**Background**

Schools, clinics and offices want visitors' temperatures checked at the door without staff standing there. We need a floor-standing temperature screening kiosk in the shape of a friendly robot, to be sold from our catalogue at 300 a year. It works unattended in an indoor lobby.

**Goals**

- Find and measure faces at 1.5 to 2 m, between 1.1 and 1.9 m above the floor, to within 0.5 °C after half an hour's warm-up.
- Let the installer shift the view up or down by 0.2 m at 1.5 m.
- Show the result on a touch display of at least 14 inches, speak it, and read contactless cards (13.56 MHz).
- Keep everything a visitor touches between 0.6 and 1.3 m above the floor.
- Carry a lit sign on the front.

**Constraints**

- At most 1700 mm high, on a floor area of 500 x 400 mm.
- At most 32 kg. Two people carry it, and may grip it by the head.
- In service it withstands a push of 200 N at 1.5 m from any side. Before installation is finished it stands on a 10 degree slope.
- Floors are concrete, C20/25 or better, uneven by up to 4 mm under the kiosk. They may be drilled.
- Touched surfaces take a press of 50 N; whatever opens for service takes a pull of 100 N while open.
- Supply is 12 V DC, up to 35 W, from an outside adapter with a 5.5 x 2.1 mm plug. The network is wired, RJ45.
- Ambient 10 to 35 °C; IP20. It opens only from behind, with a key or a tool.

Our shop moulds and machines plastics, casts, turns, mills, cuts and folds sheet, welds and paints. Regular suppliers cover extrusions, forgings, rubber, glass, printed parts and electronics.

---

### What a push does at each joint

The faces set the sensor height, and I put the lenses at 1484 mm. A 200 N push at 1.5 m then gives:

- at the floor: 200 x 1.5 = 300 N m
- at the waist, 742 up: 152 N m
- at the neck, 1222 up: 56 N m

Nothing is driven, so this push sizes the structure.

### Standing free does not work

At the brief's limits, 32 kg and 400 mm deep, the weight rights the kiosk with 314 N x 0.2 m = 63 N m. It would tip at 42 N. Holding 300 N m on that footprint takes about 150 kg. So it is bolted down.

| Choice | Alternative | Why it loses |
|---|---|---|
| Two floor anchors inside the column | Ballast | About 150 kg against 32 |
| Load-bearing steel skin | 4 mm ABS shells | About 3% of the stiffness of 1.5 mm steel in the same section, so a frame is needed as well |
| Doors that tip and lift off | Side hinges | The torso door would swing 367 mm behind; tipped 20 degrees, its top moves 142 mm |
| Separate sensor panes | Looking through the acrylic face | Acrylic blocks the imager's wavelengths |

The anchors are M8 x 40 drop-ins, 130 mm apart, behind the column's locked door. The plate stands 12 mm off the floor on its feet, and a screw pulled across that gap would dish it. A hollow M16 x 1.5 jack therefore runs down through the base onto each anchor, and the M8 screw clamps steel on steel. At 8 N m it gives 8 / (0.2 x 0.008) = 5 kN.

- Forward push, per anchor: (300 - 235 x 0.124) / (2 x 0.121) = 1.1 kN.
- Sideways, if the jacks take the whole couple: 300 / 0.13 = 2.3 kN. Obliquely the two add up to √(1.24² + 2.31²) - 0.12 = 2.5 kN.
- Concrete cone in a cracked floor, after factors of 1.8 and 1.4: 7.7 x √20 x 40^1.5 / (1.8 x 1.4) = 3.5 kN. Anchors 30 mm deep would leave 2.2 kN, less than the sideways pull. The type is one approved for single fixings in cracked concrete, as few drop-ins are.

### A column with a door in its back

The column is 104 deep and widens from 204 to 260 mm, which lets the waist bolts stand 200 apart. The door opening removes most of the back, so I count only the front and sides. Beside the sign's slot their section modulus is about 8,100 mm³, and 286 N m there gives about 35 MPa. That is low for 1.5 mm DC01.

The foot flange is 4 mm thick. At 3 mm the full push would take it to an estimated 230 MPa in local bending beside the base screws, against a yield of 235. The extra millimetre weighs 0.1 kg and brings this to 230 x (3/4)² = 129 MPa. It is the highest stress worked out so far; the head's 1.2 mm underside, which takes 200 x 0.244 = 49 N m round the neck, still needs its sum, and a stiffening plate if that comes out too high.

The waist has four M6 screws. The rear pair takes at most 152 / 0.077 / 2 = 1.0 kN each before prying. A 3 mm floor plate spreads this: its two pads reach to 2.8 mm from the torso's front and back, so the 1.2 mm underside bridges only those 2.8 mm. The torso and head are 1.2 mm sheet, because they stand high.

The base, waist and neck joints each have two 6 mm dowels off the bolts' middle line, entering a hole and a slot. Each joint closes one way only.

### Screen and reader within reach

The 15.6 inch screen is centred at 1038 mm and the card window at 795 mm. Above a crease the torso's front leans back 6 degrees. This takes the torso from 120 deep to 81 at the shoulders, where the 80 mm head follows.

The touch glass is taped to a ledge behind the opening. Two Z rails press the panel against a gasket squeezed from 3 to 2 mm, and carry the board tray. A 50 N press on the 2 mm glass, taken as a strip over the 200 mm span, gives 50 x 200 / 4 / 133 = 19 MPa and a sag of 0.9 mm. The panel is 4.2 mm behind.

### Keeping heat away from the imager

The imager looks through a 16 mm silicon pane, the camera through glass. Both sit on an aluminium cradle, slotted between them, and each sheds its heat through its own ear and yoke half into the head's shell. A membrane seal in the neck keeps the torso's warm air out.

The cradle turns 10 degrees each way on two M4 screws and is clamped by two more in curved slots. At 1.5 m that shifts the view 0.26 m.

### Doors without visible hinges

Each door stands on two nibs. Two hooks reach behind a sill, and a cam lock holds the top. A wire rope stay ends the swing at 20 degrees; the hooks stay clear of the sill to 28. The gap behind the hooks is 0.6 mm: 0.3 for four coats of powder and 0.3 for the bends.

### Power and leads

The panel takes 9 W, the main board 8, the sign 5, the USB devices 3 and the speakers 6: 31 W of the 35, before losses. At 35 W the current is 2.9 A, behind a 4 A fuse. Supply and network leads climb the column in clips and pass a grommet at the waist. The sensor leads have a loop that gives with the aim.

### Materials and processes at 300 a year

| Pieces | Material | Process |
|---|---|---|
| Base plate | S235, 8 mm | laser, drill, tap, countersink, ream, chamfer |
| Flanges, torso floor, shoulder plate | S235, 3 mm; foot flange 4 mm | laser; dowel seats reamed |
| Column skins, neck, sills, strikes, sign ledge | DC01, 1.5 mm | laser, fold, weld |
| Torso and head skins, other ledges | DC01, 1.2 mm | laser, fold, weld |
| Door hooks | DC01, 2 mm | laser, fold, spot weld |
| Rails, tray, reader bracket | DX51D, 1.2 mm | laser, fold |
| Sensor yokes, cradle | 5052-H32, 1.5 mm | laser, fold |
| Face, sign; small windows | acrylic, 3 and 2 mm | laser |
| Arms | ABS, 18 mm | routed, heat-set inserts |
| Sensor surround | PA12 | printed from powder |
| Power and lamp boards | FR4 | etched, placed |

Laser and press brake need no tool for each shape. In return the sheets locate themselves: tabs stand in notches along the seams and are fused and ground flush. Ledges have 3 mm holes for pins that bear on the edge of their opening during spot welding. Clearance holes leave room for the powder.

Display, touch glass, main board, imager, camera, card reader, speakers, locks, feet, anchors and the warning label are bought.

### Building and servicing it

Column, torso, head and doors are welded, ground and coated first. The column gets its light, sockets and warning label, then goes onto the base. Torso, arms and head follow, bolted from inside. The display, reader and loaded tray enter through the torso's back, and the doors come last. On site the kiosk is levelled, the floor marked through the jacks, and the anchors set.

The torso door gives access to the boards, and the column door to the power board and anchors. Six screws open the head.

### Check against the brief

| Target | Verdict |
|---|---|
| Faces 1.1 to 1.9 m up | Met: 0.86 to 2.1 m at 1.5 m, for a 55 degree, 80 x 64 imager and a camera that sees as much |
| Shift of 0.2 m | Met: 0.26 m |
| Within 0.5 °C, at 10 to 35 °C | To be tested; the drift of imager and pane must be worked out first, and a reference source added in view if it is too large |
| Electronics at 10 to 35 °C | Not shown: the torso's inner temperature, with about 25 W in it, has to be set against the parts' limits, and more slots cut in the torso door if it is too high |
| Display, voice, cards, sign | Met: 15.6 inch, two speakers, sign 55 x 508; the 13.56 MHz reader's range inside its steel frame is to be tested |
| Touched parts at 0.6 to 1.3 m | Met: 0.76 to 1.15 m |
| Size | Met: 1540 high (1545 with the feet run out), 444 x 341 |
| 32 kg | To be weighed: 24 kg estimated, perhaps 28 |
| Push of 200 N | To be tested: by the sums an anchor holds 3.5 kN in a cracked floor against a pull of 2.5, and the foot flange reaches 129 MPa; the head's underside is still to be worked out |
| 10 degree slope | To be tested: about 15 degrees estimated |
| Floor uneven by 4 mm | Met: the feet have 6 mm |
| Press of 50 N | To be tested: 19 MPa by a strip sum in the glass and in the card window, more right under a fingertip |
| Door pull of 100 N | To be tested, with its stay and lug |
| Carrying by the head | To be tested; the push loads the neck harder |
| 12 V, 35 W | To be measured at full volume: the branches draw 2.8 A, or 34 W; above 35 the amplifier must be limited |
| 5.5 x 2.1 plug, RJ45 | Met: a socket for each at the column's foot |
| IP20 | Met: speaker slots 3.5 wide, against 12.5 allowed |
| Opens from behind only | Met: two keyed doors and a screwed cover, all in the back |

Three weak spots remain. I guard the first; the last two stay open:

- Unbolted, the kiosk tips at about 235 x 0.155 / 1.5 = 24 N, so it must never be used that way. A laminated label beside the 12 V socket says so, and the installation sheet, still to be written, must too; until both anchor screws are tight, a second fitter holds the kiosk.
- Floors with a thick screed need longer anchors and screws, which aren't in the model yet; the buyer must be asked whether there are such floors.
- The feet's stems end 3 mm above the plate, and each needs a cap.

### What could still let the robot fall

A kiosk used unbolted in spite of its label, or held by 30 mm drop-ins in a cracked floor, can bring 24 kg down on a visitor. The installation sheet must therefore also name the anchors' type and depth, and the kiosk isn't released before it has passed the push test.

design.py (build123d, millimetres) builds the pieces and their assembly, and ends with product, the parts list, where each made piece names the folder of its shop programs. Its other words: bodies: what moves as one, the first standing still; joins: how the copies of a body hold; joints: a tree, each at 0 in the pose drawn; holds_by: the pair that keeps a setting, or hand, or load; lifts_off: kept on by its weight, or free to be pulled out; stops: copies that meet at the end of a range; cables: drawn only; order: each copy with the way it comes from, and how far; show: about six seconds of the product at work; slings: cloth or cord fast to two bodies; yearly: how many are made in a year; spec: the ratings, loads, sizes and flows of such a product. Part 1 of 3:

FILE: design.py
"""Robot-shaped temperature screening kiosk: a welded sheet steel body on a flat base, 1540 high, run from 12 V DC.

Upright pieces are built as seen from behind: x to the right, y up, z toward the back of the kiosk.
"""

from math import atan, atan2, cos, degrees, pi, radians, sin, sqrt, tan

from build123d import *


# Stock
SHEET = 1.5  # column, neck, sills and strikes
SKIN = 1.2  # torso and head, which stand high and are kept light
LIGHT_SHEET = 1.2  # inner brackets
PLATE, FOOT_PLATE = 3, 4  # flanges; the one at the column's foot takes the whole push
ACRYLIC, THIN_ACRYLIC, TAPE = 3, 2, 1
FOAM, SQUEEZED = 3, 2  # the panel's gasket, free and fitted: 25 to 42% over a bend's tolerance
WELD_GAP = 0.1  # round a flange that is welded into a shell
INLAY_GAP = 0.5  # round an acrylic inlay
EDGE_BREAK = 0.3  # on the outer panels' cut edges that a hand meets, brushed on by hand while the blank is flat
CLEAR = {2: 2.4, 3: 3.4, 4: 4.5, 6: 6.6, 8: 9}  # clearance holes, ISO 273
ROOMY = {3: 4.5, 4: 5.5}  # under flange nuts, where bends lie between the holes
COATED_M3 = 3.8  # clearance hole that the powder narrows
CLINCH = {3: (4.2, 6.3, 1.5), 4: (5.4, 7.9, 2)}  # shank, body, height
WELD_NUT = {6: (8, 11, 5), 8: (10.5, 14, 6.5), 16: (18.8, 24, 13)}  # DIN 929: pilot, flats, height
WASHER = (6.4, 12, 1.6)  # M6: bore, outside, thickness
SPRING_WASHER = (4.3, 9, 1)  # conical, M4, screwed flat
STANDOFF_D, STANDOFF_H = 4.2, 8
BOARD_T = 1.6
CLIP_WAY = 5.5  # from a cable clip's foot to the middle of its loop

# What locates the pieces
TAB_W, TAB_PLAY = 12, 0.2  # tabs in notches along the seams, fused with them and ground flush
SETTING_PIN = 3  # while a ledge, sill or strike is spot welded, pins in its setting holes bear on the edge of the shell's opening
DOWEL_D, DOWEL_L, DOWEL_SEAT = 6, 12, 5.98  # ISO 2338, pressed into reamed seats, two at each bolted joint
DOWEL_HOLE, DOWEL_SLOT = 6.5, 8  # the mating piece has one hole and one slot, with room for the powder

# Base
FOOT_H, FOOT_D, FOOT_STEM = 12, 65, 23  # the stems level it from -1 to +5; they are rigid, so it stands on the pads' rims to 15 degrees
FOOT_PAD, FOOT_ROOT, FOOT_DISC = 7, 2.5, (30, 2)  # height of the pad; height and size of the stem's steel head, which is moulded into it
BASE_T = 8
BASE_EDGE = 0.5  # chamfer round both faces
BASE_TOP = FOOT_H + BASE_T
BASE_NOTCH = (0, -44, 14)
BASE_CORNERS = [(48, -178, 74), (187, -146, 76), (224, 176, 98)]  # x, y, radius
FEET = [(side * x, y) for side in (1, -1) for x, y in ((138, -116), (152, 132))]
SUNK_HEAD, BASE_SINK = 2.24 * 8, 18.5  # ISO 10642 M8 and its countersink: nothing stands out under the plate
BASE_SCREW_Z = FOOT_H + (BASE_SINK - SUNK_HEAD) / 2

# Column
COLUMN_H, COLUMN_R = 722, 18
COLUMN_FRONT, COLUMN_BACK = -47, 57
COLUMN_D = COLUMN_BACK - COLUMN_FRONT
COLUMN_FOOT_W, COLUMN_TOP_W = 204, 260
COLUMN_TAPER = (COLUMN_TOP_W - COLUMN_FOOT_W) / 2 / COLUMN_H
BASE_BOLTS = [(x, y) for x in (-72, 72) for y in (-25, 35)]
WAIST_BOLTS = [(x, y) for x in (-100, 100) for y in (-24, 30)]
BASE_DOWELS, WAIST_DOWELS = [(-85, -5), (85, -5)], [(-70, 10), (70, 10)]  # off the bolts' middle line, so that each joint closes one way only
COLUMN_TABS = (0.04, 0.5, 0.96)  # along each of the back's seams
FOOT_WINDOW, FOOT_WINDOW_Y = (94, 60), -5  # the light channel slides in through it; in service it is lifted and swung out of the door
CABLE_WAY, GROMMET_HOLE, WAIST_CABLE_Y = 44, 32, 10
SIGN_W, SIGN_H = 55, 508
SIGN_LAP, SIGN_LEDGE_W, SIGN_LEDGE_FROM = 6, 86, 7
SIGN_TAPE = 0.5  # lets the acrylic grow 0.3 at each end
SIGN_STUDS = [(x, y) for x in (-35, 35) for y in (90, 260, 430)]
CHANNEL_W, CHANNEL_D, CHANNEL_FROM, CHANNEL_TO = 54, 22, 18, 506
STRIP_L, STRIP_Y = 450, 265
COLUMN_CLIPS = [290, 360, 430]

# Floor anchors. The kiosk must be bolted down before use: it is levelled over two drop-in anchors, and in the column's foot
# a hollow jack is run down by hand onto each and screwed to it at 8 N m.
ANCHORS, ANCHOR_HOLE = [(-65, 5), (65, 5)], 20  # reached through the column's door
ANCHOR_JACK_L, ANCHOR_JACK_BORE, ANCHOR_JACK_HEAD = 45, 10, (24, 10)  # M16 x 1.5, long enough for the feet's whole range; flats, height
ANCHOR_D, ANCHOR_L, ANCHOR_THREAD, ANCHOR_LIP = 10, 40, 14, (12, 1)  # M8 drop-in anchor, set in concrete with its lip flush
ANCHOR_GRIP = ANCHOR_JACK_L + ANCHOR_JACK_HEAD[1]
ANCHOR_CLIP, ANCHOR_CLIP_WALL, ANCHOR_CLIP_MOUTH, ANCHOR_CLIP_WAY = 20, 1.2, 7, 8  # its square foot; from the foot to the screw's axis
ANCHOR_CLIPS, ANCHOR_CLIP_Z = [(x, COLUMN_FRONT + SHEET + ANCHOR_CLIP_WAY) for x, _ in ANCHORS], 200  # facing the door

# Socket row at the column's foot
SOCKET_Y = 27
BUTTON_X, JACK_X, NETWORK_X = -25.5, -7, 19.5
SOCKET_SCREWS = [(-40, 0), (40, 0)]
BUTTON_D, BUTTON_THREAD, BUTTON_TRAVEL, BUTTON_LUG = 18, 16, 2, 3
NETWORK_FACE, NETWORK_BARB, JACK_HOLE = (16, 14.5), 0.55, 12
SOCKET_PLATE = (96, 23)
WARNING_LABEL, WARNING_T, WARNING_X = (50, 40), 0.3, -72  # on the column's back, on the 12 V socket's side
JACK_DEPTH, BUTTON_DEPTH, NETWORK_DEPTH = 13, 29, 32  # behind the plate's outer face

# Torso
WAIST = BASE_TOP + COLUMN_H
TORSO_W, TORSO_H, TORSO_D = 408, 480, 120
CREASE, LEAN = 106, 6  # the front stands upright to the crease, then leans back
TORSO_CORNERS = [(165, 0, 14), (TORSO_W / 2, CREASE, 30), (TORSO_W / 2, TORSO_H, 50)]
BACK = TORSO_D / 2
GLASS_W, GLASS_H, GLASS_T = 372, 226, 2
GLASS_OPENING = (GLASS_W + 2, GLASS_H + 2)
SCREEN_UP = 191  # from the crease to the screen's middle, along the front
VIEWING_AREA = (346, 196)
OVAL_W, OVAL_H = 41, 20  # chest lamp and sensor window
LAMP_Y = 149  # above the screen's middle
READER_Y = 53
READER_CORNERS = [(38, -31, 8), (63, 31, 8)]
INLAY_LAP = 3
TORSO_SEAM = 60
FLOOR_PAD, FLOOR_WEB, FLOOR_R = (64, 112), 52, 5  # the pads leave a land for their welds inside the front and the back

# Display, behind the leaning front; y from the screen's middle, z from the front's outer face
PANEL_W, PANEL_H, PANEL_T, PANEL_BOSS = 360, 224, 6, 4
PANEL_WINDOW = (350, 200)
DISPLAY_LEDGE_W, LAMP_TAB_W, LAMP_TAB_TOP = 394, 68, 171
PANEL_Z = 2 * SKIN + SQUEEZED
RAIL_L, RAIL_LIP, RAIL_WEB, RAIL_EDGE = 344, 91, 113, 136
RAIL_LIP_Z = PANEL_Z + PANEL_T + PANEL_BOSS
RAIL_FOOT_Y, RAIL_LIP_Y = 126, 101  # the two rows of holes
DISPLAY_STUDS = [(x, y) for y in (RAIL_FOOT_Y, -RAIL_FOOT_Y) for x in (-140, 140)]
PANEL_SCREWS = [(x, y) for y in (RAIL_LIP_Y, -RAIL_LIP_Y) for x in (-160, 160)]
TRAY_STUDS = [(x, y) for y in (RAIL_LIP_Y, -RAIL_LIP_Y) for x in (-124, 124)]
LAMP_SCREWS = [(-15, RAIL_FOOT_Y), (15, RAIL_FOOT_Y)]
PANEL_SOCKET = (0, -72)
TAIL_X, TAIL_WAY = -183, (4, 34)  # the touch glass's flex tail passes tape and ledge beside the panel
TOUCH_BOARD, TOUCH_X, TOUCH_SOCKET_H = (22, 60), -162, 5  # the touch controller, on the panel's back
TOUCH_TAIL, TOUCH_USB = (-6, 0), (3, 23)  # its two sockets
TRAY_W, TRAY_H, TRAY_Z = 284, 220, RAIL_LIP_Z + LIGHT_SHEET
TRAY_SIDE, TRAY_WINDOW = 12, (50, 26)
VENT, VENT_PITCH, VENTS = (66, 14), 26, 4  # under the main board
MAIN_BOARD, MAIN_Y = (145, 100), 22
MAIN_HOLES = [(x, y) for x in (-68.5, 68.5) for y in (-46, 46)]
USB_X = {"touch": -22, "imager": -4, "camera": 14, "service": 32, "reader": 50}  # the service socket stays free for a keyboard or a memory stick
LAN_X, EDP_X, DC_X, AUDIO_X = 42, 0, -42, 64  # the main board's other sockets
ANTENNA_SOCKET = (-56, 36)
SPEAKER, SPEAKERS = (45, 100, 21), [(-106, -32), (106, -32)]
SPEAKER_LUGS = 45
SPEAKER_HOLES = [(x, y) for x in (-18, 18) for y in (-45, 45)]
TRAY_STANDOFFS = [(x, y + MAIN_Y) for x, y in MAIN_HOLES] + [(sx + x, sy + y) for sx, sy in SPEAKERS for x, y in SPEAKER_HOLES]
TRAY_CLIPS = [(-42, -92), (42, -92), (-92, 50), (92, 50)]

# Contactless card reader, which reads through its opaque window; barcodes are held up to the camera
READER, READER_THREAD = (64, 46, 24), 8
READER_LEDGE, BRACKET_L, BRACKET_CROWN, BRACKET_W = (176, 88), 170, 128, 48
READER_STUDS = [(x, y) for x in (-76, 76) for y in (-15, 15)]
READER_SCREWS = [(x, y) for x in (-26, 26) for y in (-16, 16)]
READER_BACK = 2 * SKIN + 1 + READER[2]

# Arms
ARM_T, ARM_L, ARM_SWING = 18, 184, 3  # thick; shoulder to hand; degrees forward
SHOULDER_R, HAND_R, ARM_WAIST = 35, 25, 36
ARM_WAIST_FROM, ARM_WAIST_TO = 56, 143
RING_OUT, RING_IN, FLUTE_W, FLUTE_FROM, FLUTE_TO, PALM_D = 42, 24, 16, 54, 152, 27
ARM_RELIEF, ARM_EDGE = 3, 1.5
ARM_SCREWS = [(0, 0), (0, -ARM_L)]
INSERT_D, INSERT_L, INSERT_HOLE = 5.6, 8, 10  # M4 heat-set insert: its knurl of 6.3 melts into a hole of 5.6
SHOULDER_Y, SHOULDER_Z = 24, 1106

# Doors; y from the edge that they stand on, z from their outer face
DOOR_GAP, DOOR_FOLD, DOOR_SWING = 1, 12, 20
DOOR_TOE = 1.5  # the folds lean inward, and steer a door that was hung to one side into its opening
TORSO_DOOR_Z, TORSO_DOOR_W, TORSO_DOOR_H, TORSO_LOCK = 759, 367, 416, 396
TORSO_DOOR_FOOT, TORSO_DOOR_CUT = 302, 95
DOOR_SLOPE = (TORSO_DOOR_W - TORSO_DOOR_FOOT) / 2 / TORSO_DOOR_CUT
FOOT_PLAY = 0.5  # the opening's slopes close in on the torso door's foot, and centre it as it is lowered
COLUMN_DOOR_Z, COLUMN_DOOR_W, COLUMN_DOOR_H, COLUMN_LOCK = 72, 187, 425, 402
COLUMN_OPENING_R = 6
FOLD_SHORT = 4  # the column door's folds stop short of the opening's round corners
TORSO_HOOKS, COLUMN_HOOKS = (-105, 105), (-55, 55)
TORSO_SILL, TORSO_STRIKE, COLUMN_SILL = 290, 350, 170  # lengths
DOOR_LAP, SILL_LAP, FRAME_LAP, NIB_W = 8, 12, 13, 12
DOOR_PLAY, HOOK_PLAY = 0.8, 0.6  # behind the cams and the hooks: four coats of powder take 0.3, the bends 0.3
HOOK_T, HOOK_W, HOOK_TOP, HOOK_HEEL, HOOK_KNEE, HOOK_NOSE = 2, 50, 48, 28, 16, -1.5
HOOK_FLARE, HOOK_FREE = (-9.5, -6.5), 28  # tip of the flare; degrees through which the hooks stay clear of the sill
TORSO_LIP, COLUMN_LIP, LIP_FROM, LIP_TO, LIP_FLARE = 120, 48, 16, 32, 11  # the sills' flared lips
SLOTS, SLOT_W, SLOT_PITCH, SLOT_SHORT, SLOT_STEP, SLOT_LOBE, SLOT_Y = 31, 3.5, 10.3, 56, 10, 10, 247
LOCK_HEAD, LOCK_D, LOCK_FLATS = 16, 12, 10.6
LOCK_TURN = 90
CAM_T, CAM_W, CAM_REACH, CAM_SQUARE, CAM_Z = 3, 14, 25, 6, 16
STRIKE_D = CAM_Z - DOOR_PLAY

# Door stays, from the lock's axis on the door's inner face
STAY_L, STAY_WIRE, STAY_FERRULE = 150, 1.5, (3.5, 8)  # taut at the doors' full swing; it takes a pull of 100 N at the key
STAY_HOLE, STAY_WEB = 4.5, 3
SNAP_WIRE, SNAP_R, SNAP_L = 1.6, 3.5, 12  # the snap hook at each end
SNAP_DROP = (STAY_HOLE - SNAP_WIRE) / 2 + SNAP_L + 2 * SNAP_R - 0.3  # it hangs so far below the middle of its hole
STAY_EYE, EYE_T, EYE_R = (-15, 0, -10.5), 2, 10  # middle of the hole on the door
STAY_LUG, LUG_W = (-23, 4, -24), 26  # middle of the hole on the strike

# Neck
SHOULDER_TOP = WAIST + TORSO_H
NECK_W, NECK_D, NECK_H, NECK_R, NECK_Y = 124, 60, 34, 15, 21
NECK_SCREWS = [(x, y) for x in (-42, 42) for y in (-16, 16)]
NECK_DOWELS, NECK_TABS = [(-32, 4), (32, 4)], (-25, 25)
NECK_LANES = {"imager": (3, 3.5), "camera": (-3, 3.5), "antenna": (8, 1.2)}  # place and diameter of each lead in the neck's seal
SHOULDER_PLATE = (130, 70)

# Head
CHIN = SHOULDER_TOP + NECK_H
HEAD_H, HEAD_D = 284, 80
HEAD_CORNERS = [(116, 0, 30), (161, 191, 14), (80, HEAD_H, 14)]
FACE_INSET, COVER_INSET, COVER_GAP, COVER_SCREW_INSET = 10, 20, 0.8, 25.5
COVER_LEDGE_OUT, COVER_LEDGE_IN, HEAD_SEAM = 6, 33, 40
SENSOR_Y = 228
FACE_OPENING_INSET, FACE_OPENING_TOP = 26, 182
ANTENNA, FACE_CLIP_Y = (-50, 120), 130  # on the back of the face

# Sensor mount, from its pivot
PIVOT_DEPTH, AIM = 10.5, 10  # behind the head's front; degrees each way
CRADLE_W, CRADLE_Z = 64, 11.5
YOKE_H, YOKE_EAR, YOKE_FOOT = 42, 14, 22
YOKE_HOLES = [(15, -8), (15, 8)]  # from the face that the cradle lies on
CRADLE_TOP, EAR_R, PIVOT_HOLE = 12, 6, 4.3
CLAMP_Y, CLAMP_Z = -15, 3
SENSOR_STUDS = [(side * (CRADLE_W / 2 + x), y) for side in (1, -1) for x, y in YOKE_HOLES]
LENS_Z, MODULE_Z, MODULE = CRADLE_Z - 23, CRADLE_Z - 15, 21
PANE_X, PANE_D, PANE_T = (OVAL_W - OVAL_H) / 2, 16, 1  # one round pane in each end of the sensor window
PANE_CLEAR, LENS_ROOM = 14.4, 17.4  # both clear a view of 55 degrees at either end of the aim
IMAGER_X, CAMERA_X, CAMERA_LENSES = -PANE_X, 14, (-7, 0)  # 3.5 of air between the two cases
HEAT_SLOT, HEAT_SLOT_Y = (26, 3), -4.5
MODULE_SCREWS = [(-7.5, -7.5), (7.5, 7.5)]
SURROUND = (49, 28)

# The maker's two boards
POWER_BOARD, POWER_BOARD_Y = (52, 100), 140
POWER_HOLES = [(x, y) for x in (-18, 18) for y in (-45, 45)]
POWER_PLUGS = {"jack": (-4, -33, 3.96), "button": (-13.5, -33, -5.5), "sign": (11, -33, 2.5), "main": (-10, 33, 3.96), "lamp": (5, 33, 2.5)}  # pin 1 and pitch
LAMP_BOARD, LAMP_BOARD_Y = (44, 38), 139
LAMP_PLUG = (-1, -12, 2)


# ---------------------------------------------------------------- outlines

def contour(corners):
    """A face through corners (x, y, radius)."""
    with BuildSketch() as face:
        Polygon(*[corner[:2] for corner in corners], align=None)
        for x, y, radius in corners:
            if radius:
                fillet(face.vertices().sort_by_distance((x, y, 0))[0], radius)
    return face.sketch


def beside(before, at, after, by):
    """Where the corner lands when both its edges move to their left."""
    first, second = [(Vector(b[:2]) - Vector(a[:2])).normalized().rotate(Axis.Z, 90) for a, b in ((before, at), (at, after))]
    moved = Vector(at[:2]) + (first + second) * (by / (1 + first.dot(second)))
    return moved.X, moved.Y


def ring(half, inset=0):
    """All corners of a symmetric outline, given its right half from the bottom up."""
    whole = half + [(-x, y, r) for x, y, r in reversed(half)]
    return [(*beside(whole[k - 1], c, whole[(k + 1) % len(whole)], inset), max(c[2] - inset, 2) if c[2] and inset else c[2]) for k, c in enumerate(whole)]


def outline(half, inset=0):
    return contour(ring(half, inset))


def sides(corners, along=0.5):
    """A place on each side of an outline, with x along the side and y inward."""
    ends = [(Vector(a[:2]), Vector(b[:2])) for a, b in zip(corners, corners[1:] + corners[:1])]
    return [Pos(a + (b - a) * along) * Rot(0, 0, degrees(atan2((b - a).Y, (b - a).X))) for a, b in ends]


def tabs(places, t, play=0):
    """The sections of a wall's tabs or, with play, the notches for them."""
    with BuildSketch() as face:
        with Locations(*[place * Pos(0, t / 2) for place in places]):
            Rectangle(TAB_W + play, t + play)
    return face.sketch


def tab_tips(edges, places):
    """The outer edge at each tab's end, which is ground flush with the broken corner when the seam is dressed."""
    return edges.filter_by(lambda edge: any((Vector(edge.center().X, edge.center().Y) - place.position).length < 0.01 for place in places))


def dowel_holes(places):
    with BuildSketch() as face:
        with Locations(places[0]):
            Circle(DOWEL_HOLE / 2)
        with Locations(places[1]):
            SlotOverall(DOWEL_SLOT, DOWEL_HOLE)
    return face.sketch


def break_edges(edges, size):
    """A size of 0 leaves the blank as the laser cuts it."""
    if size:
        chamfer(edges, size)


def rim(faces):
    """The edges round a patch of faces."""
    edges = [edge for face in faces for edge in face.edges()]
    return [edge for edge in edges if edges.count(edge) == 1]


def fold(path, t, radius=None):
    """The section of a folded strip: one face follows the path, the metal lies to its left."""
    radius = radius or t
    ends = [Vector(path[0]) * 2 - Vector(path[1]), Vector(path[-1]) * 2 - Vector(path[-2])]
    run = [tuple(ends[0])[:2], *path, tuple(ends[1])[:2]]
    near, far = [], []
    for before, at, after in zip(run, run[1:], run[2:]):
        turn = (Vector(at) - Vector(before)).cross(Vector(after) - Vector(at)).Z
        radii = (0, 0) if abs(turn) < 1e-6 else (radius + t, radius) if turn > 0 else (radius, radius + t)
        near.append((*at, radii[0]))
        far.append((*beside(before, at, after, t), radii[1]))
    return contour(near + far[::-1])


def channel(width, bottom, top, t, radius=None):
    """A U, open toward +y."""
    return fold([(-width / 2, top), (-width / 2, bottom), (width / 2, bottom), (width / 2, top)], t, radius)


def hat(width, crown, foot, height, t):
    """A top-hat section with its feet on y = foot, and its crown's inside at height."""
    inner = crown / 2 - t
    return fold([(-width / 2, foot), (-inner, foot), (-inner, height), (inner, height), (inner, foot), (width / 2, foot)], t)


def across(y):
    """For a section in x and z, at that y; it is extruded downward."""
    return Plane.XZ.offset(-y)


def lengthwise(x):
    """For a section in y and z, at that x; it is extruded toward +x."""
    return Plane.YZ.offset(x)


def column_corners(past=0):
    return [(COLUMN_FOOT_W / 2 - past * COLUMN_TAPER, -past, 0), (COLUMN_TOP_W / 2 + past * COLUMN_TAPER, COLUMN_H + past, 0)]


def column_tab_places():
    return [place for along in COLUMN_TABS for place in sides(ring(column_corners()), along)[::2]]


def column_tabs(play=0):
    return tabs(column_tab_places(), SHEET, play)


def column_flange_outline(height):
    x = COLUMN_FOOT_W / 2 + height * COLUMN_TAPER - SHEET - WELD_GAP
    return outline([(x, COLUMN_FRONT + SHEET + WELD_GAP, COLUMN_R - SHEET), (x, COLUMN_BACK - SHEET - WELD_GAP, 0)])


def arch(width, bottom, top):
    spring = top - width / 2
    with BuildSketch() as face:
        with Locations((0, (bottom + spring) / 2)):
            Rectangle(width, spring - bottom)
        with Locations((0, spring)):
            Circle(width / 2)
    return face.sketch


def sign_window():
    return arch(SIGN_W - 2 * SIGN_LAP, CHANNEL_FROM, SIGN_H - SIGN_LAP)


def torso_opening():
    side = TORSO_DOOR_W / 2 + DOOR_GAP
    foot = TORSO_DOOR_FOOT / 2 + FOOT_PLAY - DOOR_GAP * DOOR_SLOPE
    return outline([(foot, 0, 1), (side, TORSO_DOOR_CUT, 1), (side, TORSO_DOOR_H + DOOR_GAP, 1)])


def column_opening():
    side = COLUMN_DOOR_W / 2 + DOOR_GAP
    return outline([(side, 0, COLUMN_OPENING_R), (side, COLUMN_DOOR_H + DOOR_GAP, COLUMN_OPENING_R)])


def lock_hole():
    with BuildSketch() as face:
        Circle(LOCK_D / 2 + 0.25)
        Rectangle(LOCK_FLATS + 0.5, 2 * LOCK_D, mode=Mode.INTERSECT)
    return face.sketch


def arm_outline():
    """A round shoulder and a round hand, each running by tangents into the waist."""
    with BuildSketch() as face:
        for centre, radius, neck in ((0, SHOULDER_R, -ARM_WAIST_FROM), (-ARM_L, HAND_R, -ARM_WAIST_TO)):
            corner = Vector(ARM_WAIST / 2, neck - centre)
            along = radius ** 2 / corner.length ** 2
            aside = corner.rotate(Axis.Z, 90 if corner.Y < 0 else -90) * (radius * sqrt(corner.length ** 2 - radius ** 2) / corner.length ** 2)
            touch = corner * along + aside
            with Locations((0, centre)):
                Circle(radius)
                Polygon((touch.X, touch.Y), (corner.X, corner.Y), (-corner.X, corner.Y), (-touch.X, touch.Y), align=None)
        with Locations((0, -(ARM_WAIST_FROM + ARM_WAIST_TO) / 2)):
            Rectangle(ARM_WAIST, ARM_WAIST_TO - ARM_WAIST_FROM)
        fillet([v for v in face.vertices() if abs(abs(v.X) - ARM_WAIST / 2) < 1e-3 and min(abs(v.Y + ARM_WAIST_FROM), abs(v.Y + ARM_WAIST_TO)) < 1e-3], 10)
    return face.sketch


def slot_lengths():
    return [SLOT_SHORT + SLOT_STEP * min(k % SLOT_LOBE, SLOT_LOBE - k % SLOT_LOBE) for k in range(SLOTS)]


# ---------------------------------------------------------------- places

def upright(y, z):
    return Plane((0, y, z), x_dir=(-1, 0, 0), z_dir=(0, 1, 0)).location


SCREEN_IN_TORSO = Pos(0, CREASE, -TORSO_D) * Rot(LEAN, 0, 0) * Pos(0, SCREEN_UP)
COLUMN = upright(0, BASE_TOP)
SIGN = upright(COLUMN_FRONT, BASE_TOP)
SOCKETS = upright(COLUMN_BACK - SHEET, BASE_TOP + SOCKET_Y)
CHANNEL_Z = 2 * SHEET + THIN_ACRYLIC
POWER = SIGN * Pos(0, POWER_BOARD_Y, CHANNEL_Z + CHANNEL_D + STANDOFF_H)
TORSO = upright(BACK, WAIST)
SCREEN = TORSO * SCREEN_IN_TORSO
BELLY = upright(-TORSO_D / 2, WAIST + READER_Y)
MAIN = SCREEN * Pos(0, MAIN_Y, TRAY_Z + STANDOFF_H)
TOUCH = SCREEN * Pos(TOUCH_X, 0, PANEL_Z + PANEL_T)
LAMP = SCREEN * Pos(0, LAMP_BOARD_Y, 2 * SKIN + STANDOFF_H + BOARD_T) * Rot(0, 180, 0)
ARMS = [Pos(side * TORSO_W / 2, SHOULDER_Y, SHOULDER_Z) * Rot(-ARM_SWING, 0, 0) * Plane((0, 0, 0), x_dir=(0, side, 0), z_dir=(side, 0, 0)).location for side in (1, -1)]
NECK = Pos(0, NECK_Y, SHOULDER_TOP)
HEAD = upright(BACK, CHIN)
FACE = HEAD * Pos(0, 0, -HEAD_D)
SENSOR = FACE * Pos(0, SENSOR_Y, PIVOT_DEPTH)
TORSO_DOOR = upright(BACK, TORSO_DOOR_Z)
COLUMN_DOOR = upright(COLUMN_BACK, COLUMN_DOOR_Z)
LOCKS = [TORSO_DOOR * Pos(0, TORSO_LOCK), COLUMN_DOOR * Pos(0, COLUMN_LOCK)]
BEHIND_LOCKS = [lock * Pos(0, 0, -t) for lock, t in zip(LOCKS, (SKIN, SHEET))]
FLIP = Rot(180, 0, 0)
COVER_SCREWS = [corner[:2] for corner in ring(HEAD_CORNERS, COVER_SCREW_INSET)]
EAR_SCREWS = [Pos(0, y, z) * Rot(0, side * 90, 0) for y, z in ((0, 0), (CLAMP_Y, CLAMP_Z)) for side in (1, -1)]


# ---------------------------------------------------------------- base and column

def make_base_plate(edge=BASE_EDGE):
    with BuildPart() as base:
        extrude(contour([BASE_NOTCH] + BASE_CORNERS + [(-x, y, r) for x, y, r in reversed(BASE_CORNERS)]), BASE_T)
        break_edges(base.edges().filter_by(Plane.XY), edge)
        with Locations(*FEET):
            Hole(8 / 2)  # M8
        with Locations(*at(Location(), BASE_BOLTS, 0, FLIP)):
            CounterSinkHole(CLEAR[8] / 2, BASE_SINK / 2, counter_sink_angle=90)
        with Locations(*BASE_DOWELS):
            Hole(DOWEL_SEAT / 2)
        with Locations(*ANCHORS):
            Hole(ANCHOR_HOLE / 2)
    return base.part


def make_column_shell(edge=EDGE_BREAK):
    """Front and sides in one blank, with the sign's slot."""
    with BuildPart() as outer:
        extrude(Plane.XY.offset(COLUMN_FRONT) * outline(column_corners(20)), COLUMN_D - SHEET)
        fillet(outer.edges().group_by(Axis.Z)[0].sort_by(SortBy.LENGTH)[-2:], COLUMN_R)
    with BuildPart() as room:
        extrude(Plane.XY.offset(COLUMN_FRONT + SHEET) * outline(column_corners(20), SHEET), COLUMN_D)
        fillet(room.edges().group_by(Axis.Z)[0].sort_by(SortBy.LENGTH)[-2:], COLUMN_R - SHEET)
    with BuildPart() as shell:
        add(outer.part)
        add(room.part, mode=Mode.SUBTRACT)
        Box(2 * COLUMN_TOP_W, COLUMN_H - WELD_GAP, 2 * COLUMN_D, align=(Align.CENTER, Align.MIN, Align.CENTER), mode=Mode.INTERSECT)
        extrude(arch(SIGN_W + 2 * INLAY_GAP, -1, SIGN_H + INLAY_GAP), -COLUMN_D, mode=Mode.SUBTRACT)
        extrude(Plane.XY.offset(COLUMN_BACK) * column_tabs(), -SHEET)
        break_edges(tab_tips(shell.edges().group_by(Axis.Z)[-1], column_tab_places()), edge)
    return shell.part


def make_column_back(edge=EDGE_BREAK):
    with BuildPart() as back:
        extrude(outline(column_corners()), SHEET)
        extrude(Pos(0, COLUMN_DOOR_Z - BASE_TOP) * column_opening(), SHEET, mode=Mode.SUBTRACT)
        with BuildSketch(Plane((0, SOCKET_Y, 0))):
            with Locations((BUTTON_X, 0)):
                Circle(BUTTON_D / 2 + 0.5)
            with Locations((JACK_X, 0)):
                Circle(JACK_HOLE / 2)
            with Locations((NETWORK_X, 0)):
                Rectangle(NETWORK_FACE[0] + 2, NETWORK_FACE[1] + 1)
        extrude(amount=SHEET, mode=Mode.SUBTRACT)
        inside, outside = back.faces().filter_by(Axis.Z).sort_by(Axis.Z)
        break_edges(outside.edges() + inside.inner_wires().edges(), edge)
        extrude(column_tabs(TAB_PLAY), SHEET, mode=Mode.SUBTRACT)
        with Locations(*[(x, y + SOCKET_Y) for x, y in SOCKET_SCREWS]):
            Hole(COATED_M3 / 2)
    return back.part


def make_foot_flange():
    with BuildPart() as flange:
        extrude(column_flange_outline(0), FOOT_PLATE)
        with BuildSketch():
            with Locations((0, FOOT_WINDOW_Y)):
                RectangleRounded(*FOOT_WINDOW, 2)
            with Locations(*BASE_BOLTS):
                Circle(WELD_NUT[8][0] / 2 + 0.1)
            with Locations(*ANCHORS):
                Circle(WELD_NUT[16][0] / 2 + 0.1)
            add(dowel_holes(BASE_DOWELS))
        extrude(amount=FOOT_PLATE, mode=Mode.SUBTRACT)
    return flange.part


def make_top_flange():
    with BuildPart() as flange:
        extrude(column_flange_outline(COLUMN_H - PLATE), PLATE)
        with Locations((0, WAIST_CABLE_Y)):
            Hole(CABLE_WAY / 2)
        with Locations(*WAIST_BOLTS):
            Hole(WELD_NUT[6][0] / 2 + 0.1)
        with Locations(*WAIST_DOWELS):
            Hole(DOWEL_SEAT / 2)
    return flange.part


def make_sign_ledge():
    reach = SIGN_W / 2 + INLAY_GAP - SETTING_PIN / 2
    with BuildPart() as ledge:
        extrude(outline([(SIGN_LEDGE_W / 2, SIGN_LEDGE_FROM, 3), (SIGN_LEDGE_W / 2, SIGN_H + 15, 3)]), SHEET)
        extrude(sign_window(), SHEET, mode=Mode.SUBTRACT)
        with Locations(*SIGN_STUDS):
            Hole(3 / 2)
        with Locations((-reach, SIGN_LEDGE_FROM + 4), (reach, SIGN_LEDGE_FROM + 4)):
            Hole(SETTING_PIN / 2)
        with Locations((0, SIGN_H - SIGN_W / 2)):
            with PolarLocations(reach, 2, 45, 180):
                Hole(SETTING_PIN / 2)
    return ledge.part


def make_sign():
    with BuildPart() as sign:
        extrude(arch(SIGN_W, INLAY_GAP, SIGN_H), ACRYLIC)
    return sign.part


def make_sign_tape():
    with BuildPart() as tape:
        extrude(arch(SIGN_W, SIGN_LEDGE_FROM, SIGN_H), SIGN_TAPE)
        extrude(sign_window(), SIGN_TAPE, mode=Mode.SUBTRACT)
    return tape.part


def make_diffuser():
    with BuildPart() as diffuser:
        extrude(outline([(SIGN_LEDGE_W / 2, CHANNEL_FROM - 4, 3), (SIGN_LEDGE_W / 2, CHANNEL_TO, 3)]), THIN_ACRYLIC)
        with Locations(*SIGN_STUDS):
            Hole(ROOMY[3] / 2)  # room for the acrylic to grow
    return diffuser.part


def make_light_channel():
    """Holds the LED strip behind the diffuser, and the power board on its back."""
    with BuildPart() as light:
        extrude(across(CHANNEL_TO) * hat(SIGN_LEDGE_W, CHANNEL_W, 0, CHANNEL_D, LIGHT_SHEET), CHANNEL_TO - CHANNEL_FROM)
        with Locations(*SIGN_STUDS):
            Hole(ROOMY[3] / 2)
        with Locations(*[(x, y + POWER_BOARD_Y) for x, y in POWER_HOLES]):
            Hole(STANDOFF_D / 2)
    return light.part


def make_socket_plate():
    with BuildPart() as plate:
        with BuildSketch():
            RectangleRounded(*SOCKET_PLATE, 3)
            with Locations((NETWORK_X, 0)):
                Rectangle(NETWORK_FACE[0] + 0.3, NETWORK_FACE[1] + 0.3, mode=Mode.SUBTRACT)
        extrude(amount=-SHEET)
        with Locations((BUTTON_X, 0)):
            Hole(BUTTON_THREAD / 2 + 0.1)
        with Locations((JACK_X, 0)):
            Hole(8.2 / 2)  # 5.5 x 2.1 panel jack
        with Locations(*SOCKET_SCREWS):
            Hole(CLINCH[3][0] / 2)
    return plate.part


def make_power_board():
    with BuildPart() as board:
        with BuildSketch():
            RectangleRounded(*POWER_BOARD, 2)
        extrude(amount=BOARD_T)
        with Locations(*POWER_HOLES):
            Hole(3.2 / 2)
    return board.part


# ---------------------------------------------------------------- torso

def torso_front_path():
    return [(-10, -TORSO_D), (CREASE, -TORSO_D), (TORSO_H + 10, -TORSO_D + (TORSO_H + 10 - CREASE) * tan(radians(LEAN)))]


def make_torso_band(edge=EDGE_BREAK):
    """Underside, sides and shoulders in one strip, closed by a seam over the column. A tab on each side locates the front and the back."""
    with BuildPart() as edge_tabs:
        extrude(tabs(sides(ring(TORSO_CORNERS)), SKIN), -TORSO_D)
        split(bisect_by=Plane(SCREEN_IN_TORSO))
        break_edges(tab_tips(edge_tabs.edges(), sides(ring(TORSO_CORNERS))), edge)
    with BuildPart() as band:
        extrude(Plane.XY.offset(-SKIN) * outline(TORSO_CORNERS), 2 * SKIN - TORSO_D)
        extrude(outline(TORSO_CORNERS, SKIN), -TORSO_D, mode=Mode.SUBTRACT)
        split(bisect_by=Plane(SCREEN_IN_TORSO).offset(SKIN))
        add(edge_tabs.part)
        with Locations((TORSO_SEAM, 0, 0)):
            Box(2 * WELD_GAP, 4 * SKIN, 2 * TORSO_D, mode=Mode.SUBTRACT)
        with BuildSketch(across(0)):
            with Locations((0, WAIST_CABLE_Y - BACK)):
                Circle(CABLE_WAY / 2)
            with Locations(*[(x, y - BACK) for x, y in WAIST_BOLTS]):
                Circle(CLEAR[6] / 2 + 0.2)
            add(dowel_holes([(-x, y - BACK) for x, y in WAIST_DOWELS]))
        with BuildSketch(across(TORSO_H)):
            with Locations((0, NECK_Y - BACK)):
                Circle(CABLE_WAY / 2)
                with Locations(*NECK_SCREWS):
                    Circle(CLEAR[6] / 2 + 0.2)
                add(dowel_holes([(-x, y) for x, y in NECK_DOWELS]))
        with BuildSketch(*[Plane(TORSO.inverse() * arm) for arm in ARMS]):
            with Locations(*ARM_SCREWS):
                Circle(CLEAR[4] / 2 + 0.2)
        extrude(amount=2 * SKIN, both=True, mode=Mode.SUBTRACT)
    return band.part


def make_torso_front(edge=EDGE_BREAK):
    with BuildPart() as front:
        extrude(lengthwise(-TORSO_W) * fold(torso_front_path(), SKIN), 2 * TORSO_W)
        extrude(outline(TORSO_CORNERS), -2 * TORSO_D, mode=Mode.INTERSECT)
        extrude(Pos(0, READER_Y) * outline(READER_CORNERS, -INLAY_GAP), -2 * TORSO_D, mode=Mode.SUBTRACT)
        with BuildSketch(Plane(SCREEN_IN_TORSO)):
            RectangleRounded(*GLASS_OPENING, 3)
            with Locations((0, LAMP_Y)):
                SlotOverall(OVAL_W + 2 * INLAY_GAP, OVAL_H + 2 * INLAY_GAP)
        extrude(amount=2 * SKIN, both=True, mode=Mode.SUBTRACT)
        break_edges(rim(front.faces().filter_by(lambda face: face.normal_at().Z < -0.5)), edge)
        extrude(tabs(sides(ring(TORSO_CORNERS)), SKIN, TAB_PLAY), -2 * TORSO_D, mode=Mode.SUBTRACT)
    return front.part


def make_torso_back(edge=EDGE_BREAK):
    with BuildPart() as back:
        extrude(outline(TORSO_CORNERS), -SKIN)
        extrude(Pos(0, TORSO_DOOR_Z - WAIST) * torso_opening(), -SKIN, mode=Mode.SUBTRACT)
        inside, outside = back.faces().filter_by(Axis.Z).sort_by(Axis.Z)
        break_edges(outside.edges() + inside.inner_wires().edges(), edge)
        extrude(tabs(sides(ring(TORSO_CORNERS)), SKIN, TAB_PLAY), -SKIN, mode=Mode.SUBTRACT)
    return back.part


def make_torso_floor():
    """An H: a pad over each side of the column carries two waist bolts out to the front and the back, and the web holds the grommet."""
    pitch = COLUMN_TOP_W - FLOOR_PAD[0]
    with BuildPart() as floor:
        with BuildSketch() as face:
            with GridLocations(pitch, 0, 2, 1):
                Rectangle(*FLOOR_PAD)
            with Locations((0, WAIST_CABLE_Y)):
                Rectangle(pitch, FLOOR_WEB)
            fillet(face.vertices(), FLOOR_R)
        extrude(amount=PLATE)
        with Locations((0, WAIST_CABLE_Y)):
            Hole(GROMMET_HOLE / 2)
        with Locations(*WAIST_BOLTS):
            Hole(CLEAR[6] / 2)
        extrude(dowel_holes(WAIST_DOWELS), PLATE, mode=Mode.SUBTRACT)
    return floor.part


def make_shoulder_plate():
    """Carries the four neck bolts out to the front and the back, for when the kiosk is carried by its head."""
    with BuildPart() as plate:
        with BuildSketch():
            RectangleRounded(*SHOULDER_PLATE, 8)
        extrude(amount=-PLATE)
        Hole(CABLE_WAY / 2)
        with Locations(*NECK_SCREWS):
            Hole(CLEAR[6] / 2)
        extrude(dowel_holes(NECK_DOWELS), -PLATE, mode=Mode.SUBTRACT)
    return plate.part


def make_display_ledge():
    """Behind the screen's opening: the glass is taped to its front, the panel lies on its back."""
    side, edge = [(size - SETTING_PIN) / 2 for size in GLASS_OPENING]
    with BuildPart() as ledge:
        extrude(outline([(DISPLAY_LEDGE_W / 2, -RAIL_EDGE, 6), (DISPLAY_LEDGE_W / 2, RAIL_EDGE, 6)]), SKIN)
        extrude(outline([(LAMP_TAB_W / 2, RAIL_FOOT_Y, 0), (LAMP_TAB_W / 2, LAMP_TAB_TOP, 6)]), SKIN)
        with BuildSketch():
            RectangleRounded(*PANEL_WINDOW, 1)
            with Locations((0, LAMP_Y)):
                SlotOverall(OVAL_W - 2 * INLAY_LAP, OVAL_H - 2 * INLAY_LAP)
            with Locations((TAIL_X, 0)):
                RectangleRounded(*TAIL_WAY, 1)
        extrude(amount=SKIN, mode=Mode.SUBTRACT)
        with Locations(*DISPLAY_STUDS):
            Hole(4 / 2)
        with Locations((-RAIL_L / 2, -edge), (RAIL_L / 2, -edge), (side, 0)):
            Hole(SETTING_PIN / 2)
    return ledge.part


def make_glass_tape():
    with BuildPart() as tape:
        with BuildSketch():
            RectangleRounded(GLASS_W, GLASS_H, 2)
            RectangleRounded(*VIEWING_AREA, 1, mode=Mode.SUBTRACT)
            with Locations((TAIL_X - TAIL_WAY[0] / 2, 0)):
                RectangleRounded(2 * TAIL_WAY[0], TAIL_WAY[1], 1, mode=Mode.SUBTRACT)
        extrude(amount=TAPE)
    return tape.part


def make_panel_gasket():
    with BuildPart() as gasket:
        with BuildSketch():
            RectangleRounded(PANEL_W, PANEL_H - 2, 1)
            RectangleRounded(*PANEL_WINDOW, 1, mode=Mode.SUBTRACT)
        extrude(amount=FOAM)
    return gasket.part


def make_display_rail():
    """A Z that holds one long edge of the panel, and carries the tray."""
    with BuildPart() as rail:
        extrude(lengthwise(-RAIL_L / 2) * fold([(RAIL_LIP, RAIL_LIP_Z), (RAIL_WEB, RAIL_LIP_Z), (RAIL_WEB, 2 * SKIN), (RAIL_EDGE, 2 * SKIN)], LIGHT_SHEET), RAIL_L)
        for places, diameter in ((DISPLAY_STUDS, ROOMY[4]), (PANEL_SCREWS, CLEAR[3]), (TRAY_STUDS, 4), (LAMP_SCREWS, STANDOFF_D)):
            with Locations(*places[:2]):
                Hole(diameter / 2, 2 * RAIL_LIP_Z)
    return rail.part


def make_board_tray():
    with BuildPart() as tray:
        extrude(across(TRAY_H / 2) * channel(TRAY_W, 0, TRAY_SIDE, LIGHT_SHEET), TRAY_H)
        with BuildSketch():
            with Locations(PANEL_SOCKET):
                RectangleRounded(*TRAY_WINDOW, 5)
            with Locations((0, MAIN_Y)):
                with GridLocations(VENT_PITCH, 0, VENTS, 1):
                    SlotOverall(*VENT, rotation=90)
        extrude(amount=LIGHT_SHEET, mode=Mode.SUBTRACT)
        with Locations(*TRAY_STUDS):
            Hole(ROOMY[4] / 2)
        with Locations(*TRAY_STANDOFFS):
            Hole(STANDOFF_D / 2)
    return tray.part


def make_chest_lens():
    with BuildPart() as lens:
        with BuildSketch():
            SlotOverall(OVAL_W, OVAL_H)
        extrude(amount=THIN_ACRYLIC)
    return lens.part


def make_lamp_board():
    with BuildPart() as board:
        with BuildSketch():
            RectangleRounded(*LAMP_BOARD, 2)
        extrude(amount=BOARD_T)
        with Locations(*[(x, y - LAMP_BOARD_Y) for x, y in LAMP_SCREWS]):
            Hole(3.2 / 2)
    return board.part


def make_reader_window():
    with BuildPart() as window:
        extrude(outline(READER_CORNERS), THIN_ACRYLIC)
    return window.part


def make_reader_ledge():
    with BuildPart() as ledge:
        with BuildSketch():
            RectangleRounded(*READER_LEDGE, 5)
        extrude(amount=SKIN)
        extrude(outline(READER_CORNERS, INLAY_LAP + 1), SKIN, mode=Mode.SUBTRACT)
        with Locations(*READER_STUDS):
            Hole(4 / 2)
        with Locations(*sides(ring(READER_CORNERS, SETTING_PIN / 2 - INLAY_GAP))):
            Hole(SETTING_PIN / 2)
    return ledge.part


def make_reader_bracket():
    with BuildPart() as bracket:
        extrude(across(BRACKET_W / 2) * hat(BRACKET_L, BRACKET_CROWN, 2 * SKIN, READER_BACK, LIGHT_SHEET), BRACKET_W)
        with BuildSketch(Plane.XY.offset(READER_BACK)):
            RectangleRounded(24, 14, 3)
        extrude(amount=LIGHT_SHEET, mode=Mode.SUBTRACT)
        for places, diameter in ((READER_STUDS, ROOMY[4]), (READER_SCREWS, CLEAR[3])):
            with Locations(*places):
                Hole(diameter / 2, 2 * READER_BACK)
    return bracket.part


def make_arm():
    with BuildPart() as arm:
        extrude(arm_outline(), ARM_T)
        fillet(arm.edges().group_by(Axis.Z)[-1], ARM_EDGE)
        with BuildSketch(Plane.XY.offset(ARM_T)):
            Circle(RING_OUT / 2)
            Circle(RING_IN / 2, mode=Mode.SUBTRACT)
            with Locations((0, -(FLUTE_FROM + FLUTE_TO) / 2)):
                SlotOverall(FLUTE_TO - FLUTE_FROM, FLUTE_W, rotation=90)
            with Locations((0, -ARM_L)):
                Circle(PALM_D / 2)
        extrude(amount=-ARM_RELIEF, mode=Mode.SUBTRACT)
        with Locations(*ARM_SCREWS):
            Hole(INSERT_D / 2, INSERT_HOLE)
    return arm.part


# ---------------------------------------------------------------- doors

def bend_zone(t):
    """From a door's side to where its fold begins."""
    return 2 * t * tan(pi / 4 + atan(DOOR_TOE / DOOR_FOLD) / 2)

def door_panel(width, t, flat, fold_from, fold_to, hooks, lock, edge):
    """A flush panel with folded sides, two nibs to stand on, and the lock's double-D hole."""
    side = width / 2
    with BuildPart() as middle:
        extrude(outline(flat), -t)
        break_edges(middle.edges().filter_by(Plane.XY), edge)
    with BuildPart() as door:
        section = fold([(side - DOOR_TOE, -DOOR_FOLD), (side, 0), (-side, 0), (DOOR_TOE - side, -DOOR_FOLD)], t)
        extrude(across(fold_to) * section, fold_to - fold_from)
        ends, tips = door.faces().filter_by(Axis.Y), door.faces().sort_by(Axis.Z)[:2]
        break_edges(rim(ends + tips), edge)
        add(middle.part)
        with BuildSketch():
            with Locations(*[(x, DOOR_GAP) for x in hooks]):
                Rectangle(NIB_W, 2 * DOOR_GAP)
        extrude(amount=-t)
        extrude(Pos(0, lock) * lock_hole(), -t, mode=Mode.SUBTRACT)
    return door.part


def make_torso_door(edge=EDGE_BREAK):
    side = TORSO_DOOR_W / 2 - bend_zone(SKIN)
    flat = [(TORSO_DOOR_FOOT / 2, DOOR_GAP, 2), (side, TORSO_DOOR_CUT - bend_zone(SKIN) / DOOR_SLOPE, 0), (side, TORSO_DOOR_H, 0)]
    with BuildPart() as door:
        add(door_panel(TORSO_DOOR_W, SKIN, flat, TORSO_DOOR_CUT, TORSO_DOOR_H, TORSO_HOOKS, TORSO_LOCK, edge))
        with BuildSketch():
            for k, length in enumerate(slot_lengths()):
                with Locations(((k - SLOTS // 2) * SLOT_PITCH, SLOT_Y)):
                    SlotOverall(length, SLOT_W, rotation=90)
        extrude(amount=-SKIN, mode=Mode.SUBTRACT)
        break_edges(door.edges(Select.LAST).filter_by(Plane.XY), edge)
    return door.part


def make_column_door(edge=EDGE_BREAK):
    side = COLUMN_DOOR_W / 2 - bend_zone(SHEET)
    flat = [(side, DOOR_GAP, 2), (side, COLUMN_DOOR_H, 2)]
    return door_panel(COLUMN_DOOR_W, SHEET, flat, DOOR_GAP + FOLD_SHORT, COLUMN_DOOR_H - FOLD_SHORT, COLUMN_HOOKS, COLUMN_LOCK, edge)


def make_door_hook():
    """On the door's inner face. Its flare finds the sill and its nose holds the door's foot in; the stay ends the swing before its slope meets the sill."""
    nose = Vector(HOOK_NOSE, -SHEET - HOOK_PLAY + 0.5)  # the bend's radius gives the 0.5 back
    slope = Vector(SILL_LAP, -2 * SHEET).rotate(Axis.Z, -HOOK_FREE) + Vector(0, SHEET) - nose
    knee = nose + slope * ((HOOK_KNEE - HOOK_NOSE) / slope.X)
    with BuildPart() as hook:
        extrude(lengthwise(-HOOK_W / 2) * fold([(HOOK_TOP, 0), (HOOK_HEEL, 0), (knee.X, knee.Y), (nose.X, nose.Y), HOOK_FLARE], HOOK_T), HOOK_W)
    return hook.part


def sill(length, t, lip):
    """Behind a wall of thickness t. Between the hooks its lip flares inward, and leads a door's foot that comes too far in back onto the frame."""
    with BuildPart() as strip:
        extrude(Plane.XY.offset(-t) * outline([(length / 2, -FRAME_LAP, 2), (length / 2, SILL_LAP, 2)]), -SHEET)
        extrude(lengthwise(-lip / 2) * fold([(LIP_TO, -t - LIP_FLARE), (LIP_FROM, -t), (0, -t)], SHEET), lip)
        with Locations((0, SETTING_PIN / 2)):
            with GridLocations(length - 4 * SETTING_PIN, 0, 2, 1):
                Hole(SETTING_PIN / 2, t + SHEET)
    return strip.part


def strike(length, t, lock):
    """An angle above the door: the door lies on one leg, the cam bears on the edge of the other, and the stay hangs on its lug. The lock's axis is at y = lock."""
    x, y, z = Vector(STAY_LUG) + Vector(0, lock, -t)
    corner = [(FRAME_LAP + DOOR_GAP, -t), (-DOOR_LAP, -t)]
    lug = [(-DOOR_LAP, z + SHEET / 2), (y - STAY_HOLE / 2 - STAY_WEB, z + SHEET / 2)]
    with BuildPart() as angle:
        extrude(lengthwise(-length / 2) * fold(corner + [(-DOOR_LAP, -STRIKE_D)], SHEET), length)
        extrude(lengthwise(x - LUG_W / 2) * fold(corner + lug, SHEET), LUG_W)
        fillet(angle.edges().filter_by(Axis.Z).group_by(Axis.Y)[0], 3)
        with Locations((x, y, z)):
            Hole(STAY_HOLE / 2, SHEET)
        with Locations((0, DOOR_GAP - SETTING_PIN / 2)):
            with GridLocations(length - 4 * SETTING_PIN, 0, 2, 1):
                Hole(SETTING_PIN / 2, t + SHEET)
    return angle.part


def make_torso_sill():
    return sill(TORSO_SILL, SKIN, TORSO_LIP)


def make_column_sill():
    return sill(COLUMN_SILL, SHEET, COLUMN_LIP)


def make_torso_strike():
    return strike(TORSO_STRIKE, SKIN, TORSO_LOCK - TORSO_DOOR_H)


def make_column_strike():
    return strike(COLUMN_SILL, SHEET, COLUMN_LOCK - COLUMN_DOOR_H)


def make_stay_eye():
    """Clamped under the lock's nut and clocked by the barrel's flats, so that the stay holds the door where the hand pulls."""
    x, _, z = STAY_EYE
    tip = STAY_HOLE / 2 + STAY_WEB
    with BuildPart() as eye:
        extrude(across(tip) * fold([(0, 0), (x - EYE_T / 2, 0), (x - EYE_T / 2, z)], EYE_T), 2 * tip)
        Cylinder(EYE_R, EYE_T, align=UNDER)
        extrude(lock_hole(), -EYE_T, mode=Mode.SUBTRACT)
        with Locations(Pos(STAY_EYE) * Rot(0, 90, 0)):
            Cylinder(tip, EYE_T)
            Hole(STAY_HOLE / 2, EYE_T)
    return eye.part


def make_lock_cam():
    with BuildPart() as cam:
        with BuildSketch():
            with Locations((0, (CAM_REACH - CAM_W / 2) / 2)):
                SlotOverall(CAM_REACH + CAM_W / 2, CAM_W, rotation=90)
            Rectangle(CAM_SQUARE + 0.3, CAM_SQUARE + 0.3, mode=Mode.SUBTRACT)
        extrude(amount=-CAM_T)
    return cam.part


# ---------------------------------------------------------------- neck and head

def neck_tabs(play=0):
    return tabs([Pos(x, -NECK_D / 2) for x in NECK_TABS], SHEET, play)


def make_neck_half():
    """Its two tabs stand in slots in the head's underside."""
    with BuildPart() as half:
        extrude(channel(NECK_W, -NECK_D / 2, 0, SHEET, NECK_R - SHEET), NECK_H)
        extrude(Plane.XY.offset(NECK_H) * neck_tabs(), SKIN)
    return half.part


def make_neck_flange():
    inset = SHEET + WELD_GAP
    with BuildPart() as flange:
        with BuildSketch():
            RectangleRounded(NECK_W - 2 * inset, NECK_D - 2 * inset, NECK_R - SHEET)
        extrude(amount=PLATE)
        Hole(GROMMET_HOLE / 2)
        with Locations(*NECK_SCREWS):
            Hole(WELD_NUT[6][0] / 2 + 0.1)
        with Locations(*NECK_DOWELS):
            Hole(DOWEL_SEAT / 2)
    return flange.part


def make_head_band(edge=EDGE_BREAK):
    """All six sides in one strip, closed by a seam over the neck. A tab on each side locates the front and the back."""
    with BuildPart() as band:
        extrude(Plane.XY.offset(-SKIN) * outline(HEAD_CORNERS), 2 * SKIN - HEAD_D)
        extrude(outline(HEAD_CORNERS, SKIN), -HEAD_D, mode=Mode.SUBTRACT)
        extrude(tabs(sides(ring(HEAD_CORNERS)), SKIN), -HEAD_D)
        break_edges(tab_tips(band.edges(), sides(ring(HEAD_CORNERS))), edge)
        with Locations((HEAD_SEAM, 0, 0)):
            Box(2 * WELD_GAP, 4 * SKIN, 2 * HEAD_D, mode=Mode.SUBTRACT)
        with BuildSketch(across(0)):
            with Locations((0, NECK_Y - BACK)):
                Circle(CABLE_WAY / 2)
                for turn in (0, 180):
                    add(neck_tabs(TAB_PLAY), rotation=turn)
        extrude(amount=2 * SKIN, both=True, mode=Mode.SUBTRACT)
    return band.part


def make_head_front(edge=EDGE_BREAK):
    """The ledge that the face is taped to, with a bar for the sensor mount."""
    with BuildPart() as front:
        extrude(outline(HEAD_CORNERS), SKIN)
        break_edges(front.edges().group_by(Axis.Z)[0], edge)
        extrude(tabs(sides(ring(HEAD_CORNERS)), SKIN, TAB_PLAY), SKIN, mode=Mode.SUBTRACT)
        with BuildSketch() as opening:
            add(outline(HEAD_CORNERS, FACE_OPENING_INSET))
            Rectangle(2 * HEAD_H, FACE_OPENING_TOP, align=(Align.CENTER, Align.MIN), mode=Mode.INTERSECT)
            fillet(opening.vertices().group_by(Axis.Y)[-1], 4)
            with Locations((0, SENSOR_Y)):
                SlotOverall(SURROUND[0] + 0.8, SURROUND[1] + 0.8)  # the surround pilots the face here
        extrude(amount=SKIN, mode=Mode.SUBTRACT)
        with Locations(*[(x, y + SENSOR_Y) for x, y in SENSOR_STUDS]):
            Hole(4 / 2)
    return front.part


def make_head_back(edge=EDGE_BREAK):
    with BuildPart() as back:
        extrude(outline(HEAD_CORNERS), -SKIN)
        extrude(cover_outline(COVER_INSET - COVER_GAP), -SKIN, mode=Mode.SUBTRACT)
        break_edges(back.edges().group_by(Axis.Z)[-1], edge)
        extrude(tabs(sides(ring(HEAD_CORNERS)), SKIN, TAB_PLAY), -SKIN, mode=Mode.SUBTRACT)
    return back.part


def cover_outline(inset):
    return contour([(x, y, 3 + COVER_INSET - inset) for x, y, _ in ring(HEAD_CORNERS, inset)])


def make_cover_ledge():
    with BuildPart() as ledge:
        extrude(outline(HEAD_CORNERS, COVER_LEDGE_OUT), -SKIN)
        extrude(outline(HEAD_CORNERS, COVER_LEDGE_IN), -SKIN, mode=Mode.SUBTRACT)
        with Locations(*COVER_SCREWS):
            Hole(CLINCH[3][0] / 2)
        with Locations(*sides(ring(HEAD_CORNERS, COVER_INSET - COVER_GAP + SETTING_PIN / 2))[::2]):
            Hole(SETTING_PIN / 2)
    return ledge.part


def make_head_cover(edge=EDGE_BREAK):
    with BuildPart() as cover:
        extrude(cover_outline(COVER_INSET), -SKIN)
        break_edges(cover.edges().filter_by(Plane.XY), edge)
        with Locations(*COVER_SCREWS):
            Hole(COATED_M3 / 2)
    return cover.part


def make_face():
    """Black acrylic, cut out for the sensor surround, because acrylic blocks the imager's wavelengths."""
    with BuildPart() as face:
        extrude(outline(HEAD_CORNERS, FACE_INSET), ACRYLIC)
        with BuildSketch(Plane((0, SENSOR_Y, 0))):
            SlotOverall(OVAL_W, OVAL_H)
        extrude(amount=ACRYLIC, mode=Mode.SUBTRACT)
    return face.part


def make_face_tape():
    with BuildPart() as tape:
        extrude(outline(HEAD_CORNERS, FACE_INSET + 1), TAPE)
        extrude(outline(HEAD_CORNERS, FACE_OPENING_INSET - 2), TAPE, mode=Mode.SUBTRACT)
    return tape.part


def make_sensor_surround():
    """Shuts the face's window: a pane lies flush in each of its two seats, and the wall between them keeps the lenses apart."""
    with BuildPart() as surround:
        with BuildSketch():
            SlotOverall(*SURROUND)
        extrude(amount=2)
        with BuildSketch():
            SlotOverall(OVAL_W - 0.6, OVAL_H - 0.6)
        extrude(amount=-ACRYLIC)
        with GridLocations(2 * PANE_X, 0, 2, 1):
            Hole(PANE_CLEAR / 2)
            with Locations((0, 0, -ACRYLIC)):
                Cylinder(PANE_D / 2 + 0.2, PANE_T, align=ON, mode=Mode.SUBTRACT)
            with Locations((0, 0, PANE_T + 1 - ACRYLIC)):
                Cylinder(LENS_ROOM / 2, 2 * ACRYLIC, align=ON, mode=Mode.SUBTRACT)
    return surround.part


def make_sensor_yoke():
    """One of two like halves. Each is screwed flat to its ear of the cradle, and the roomy holes in its foot take up the cradle's width.
    The lower curved slot ends the aim; the upper one serves the other hand."""
    base = SKIN - PIVOT_DEPTH
    swing = AIM - degrees((PIVOT_HOLE - 4) / 2 / Vector(CLAMP_Y, CLAMP_Z).length)
    with BuildPart() as yoke:
        extrude(across(YOKE_H / 2) * fold([(0, YOKE_EAR), (0, base), (YOKE_FOOT, base)], SHEET), YOKE_H)
        with Locations(*[(x, y, base) for x, y in YOKE_HOLES]):
            Hole(ROOMY[4] / 2, SHEET)
        with BuildSketch(Plane.YZ):
            Circle(PIVOT_HOLE / 2)
            for clamp in (Vector(CLAMP_Y, CLAMP_Z), Vector(-CLAMP_Y, CLAMP_Z)):
                with BuildLine(mode=Mode.PRIVATE):
                    track = ThreePointArc(clamp.rotate(Axis.Z, -swing), clamp, clamp.rotate(Axis.Z, swing))
                SlotArc(track, PIVOT_HOLE)
        extrude(amount=SHEET, mode=Mode.SUBTRACT)
    return yoke.part
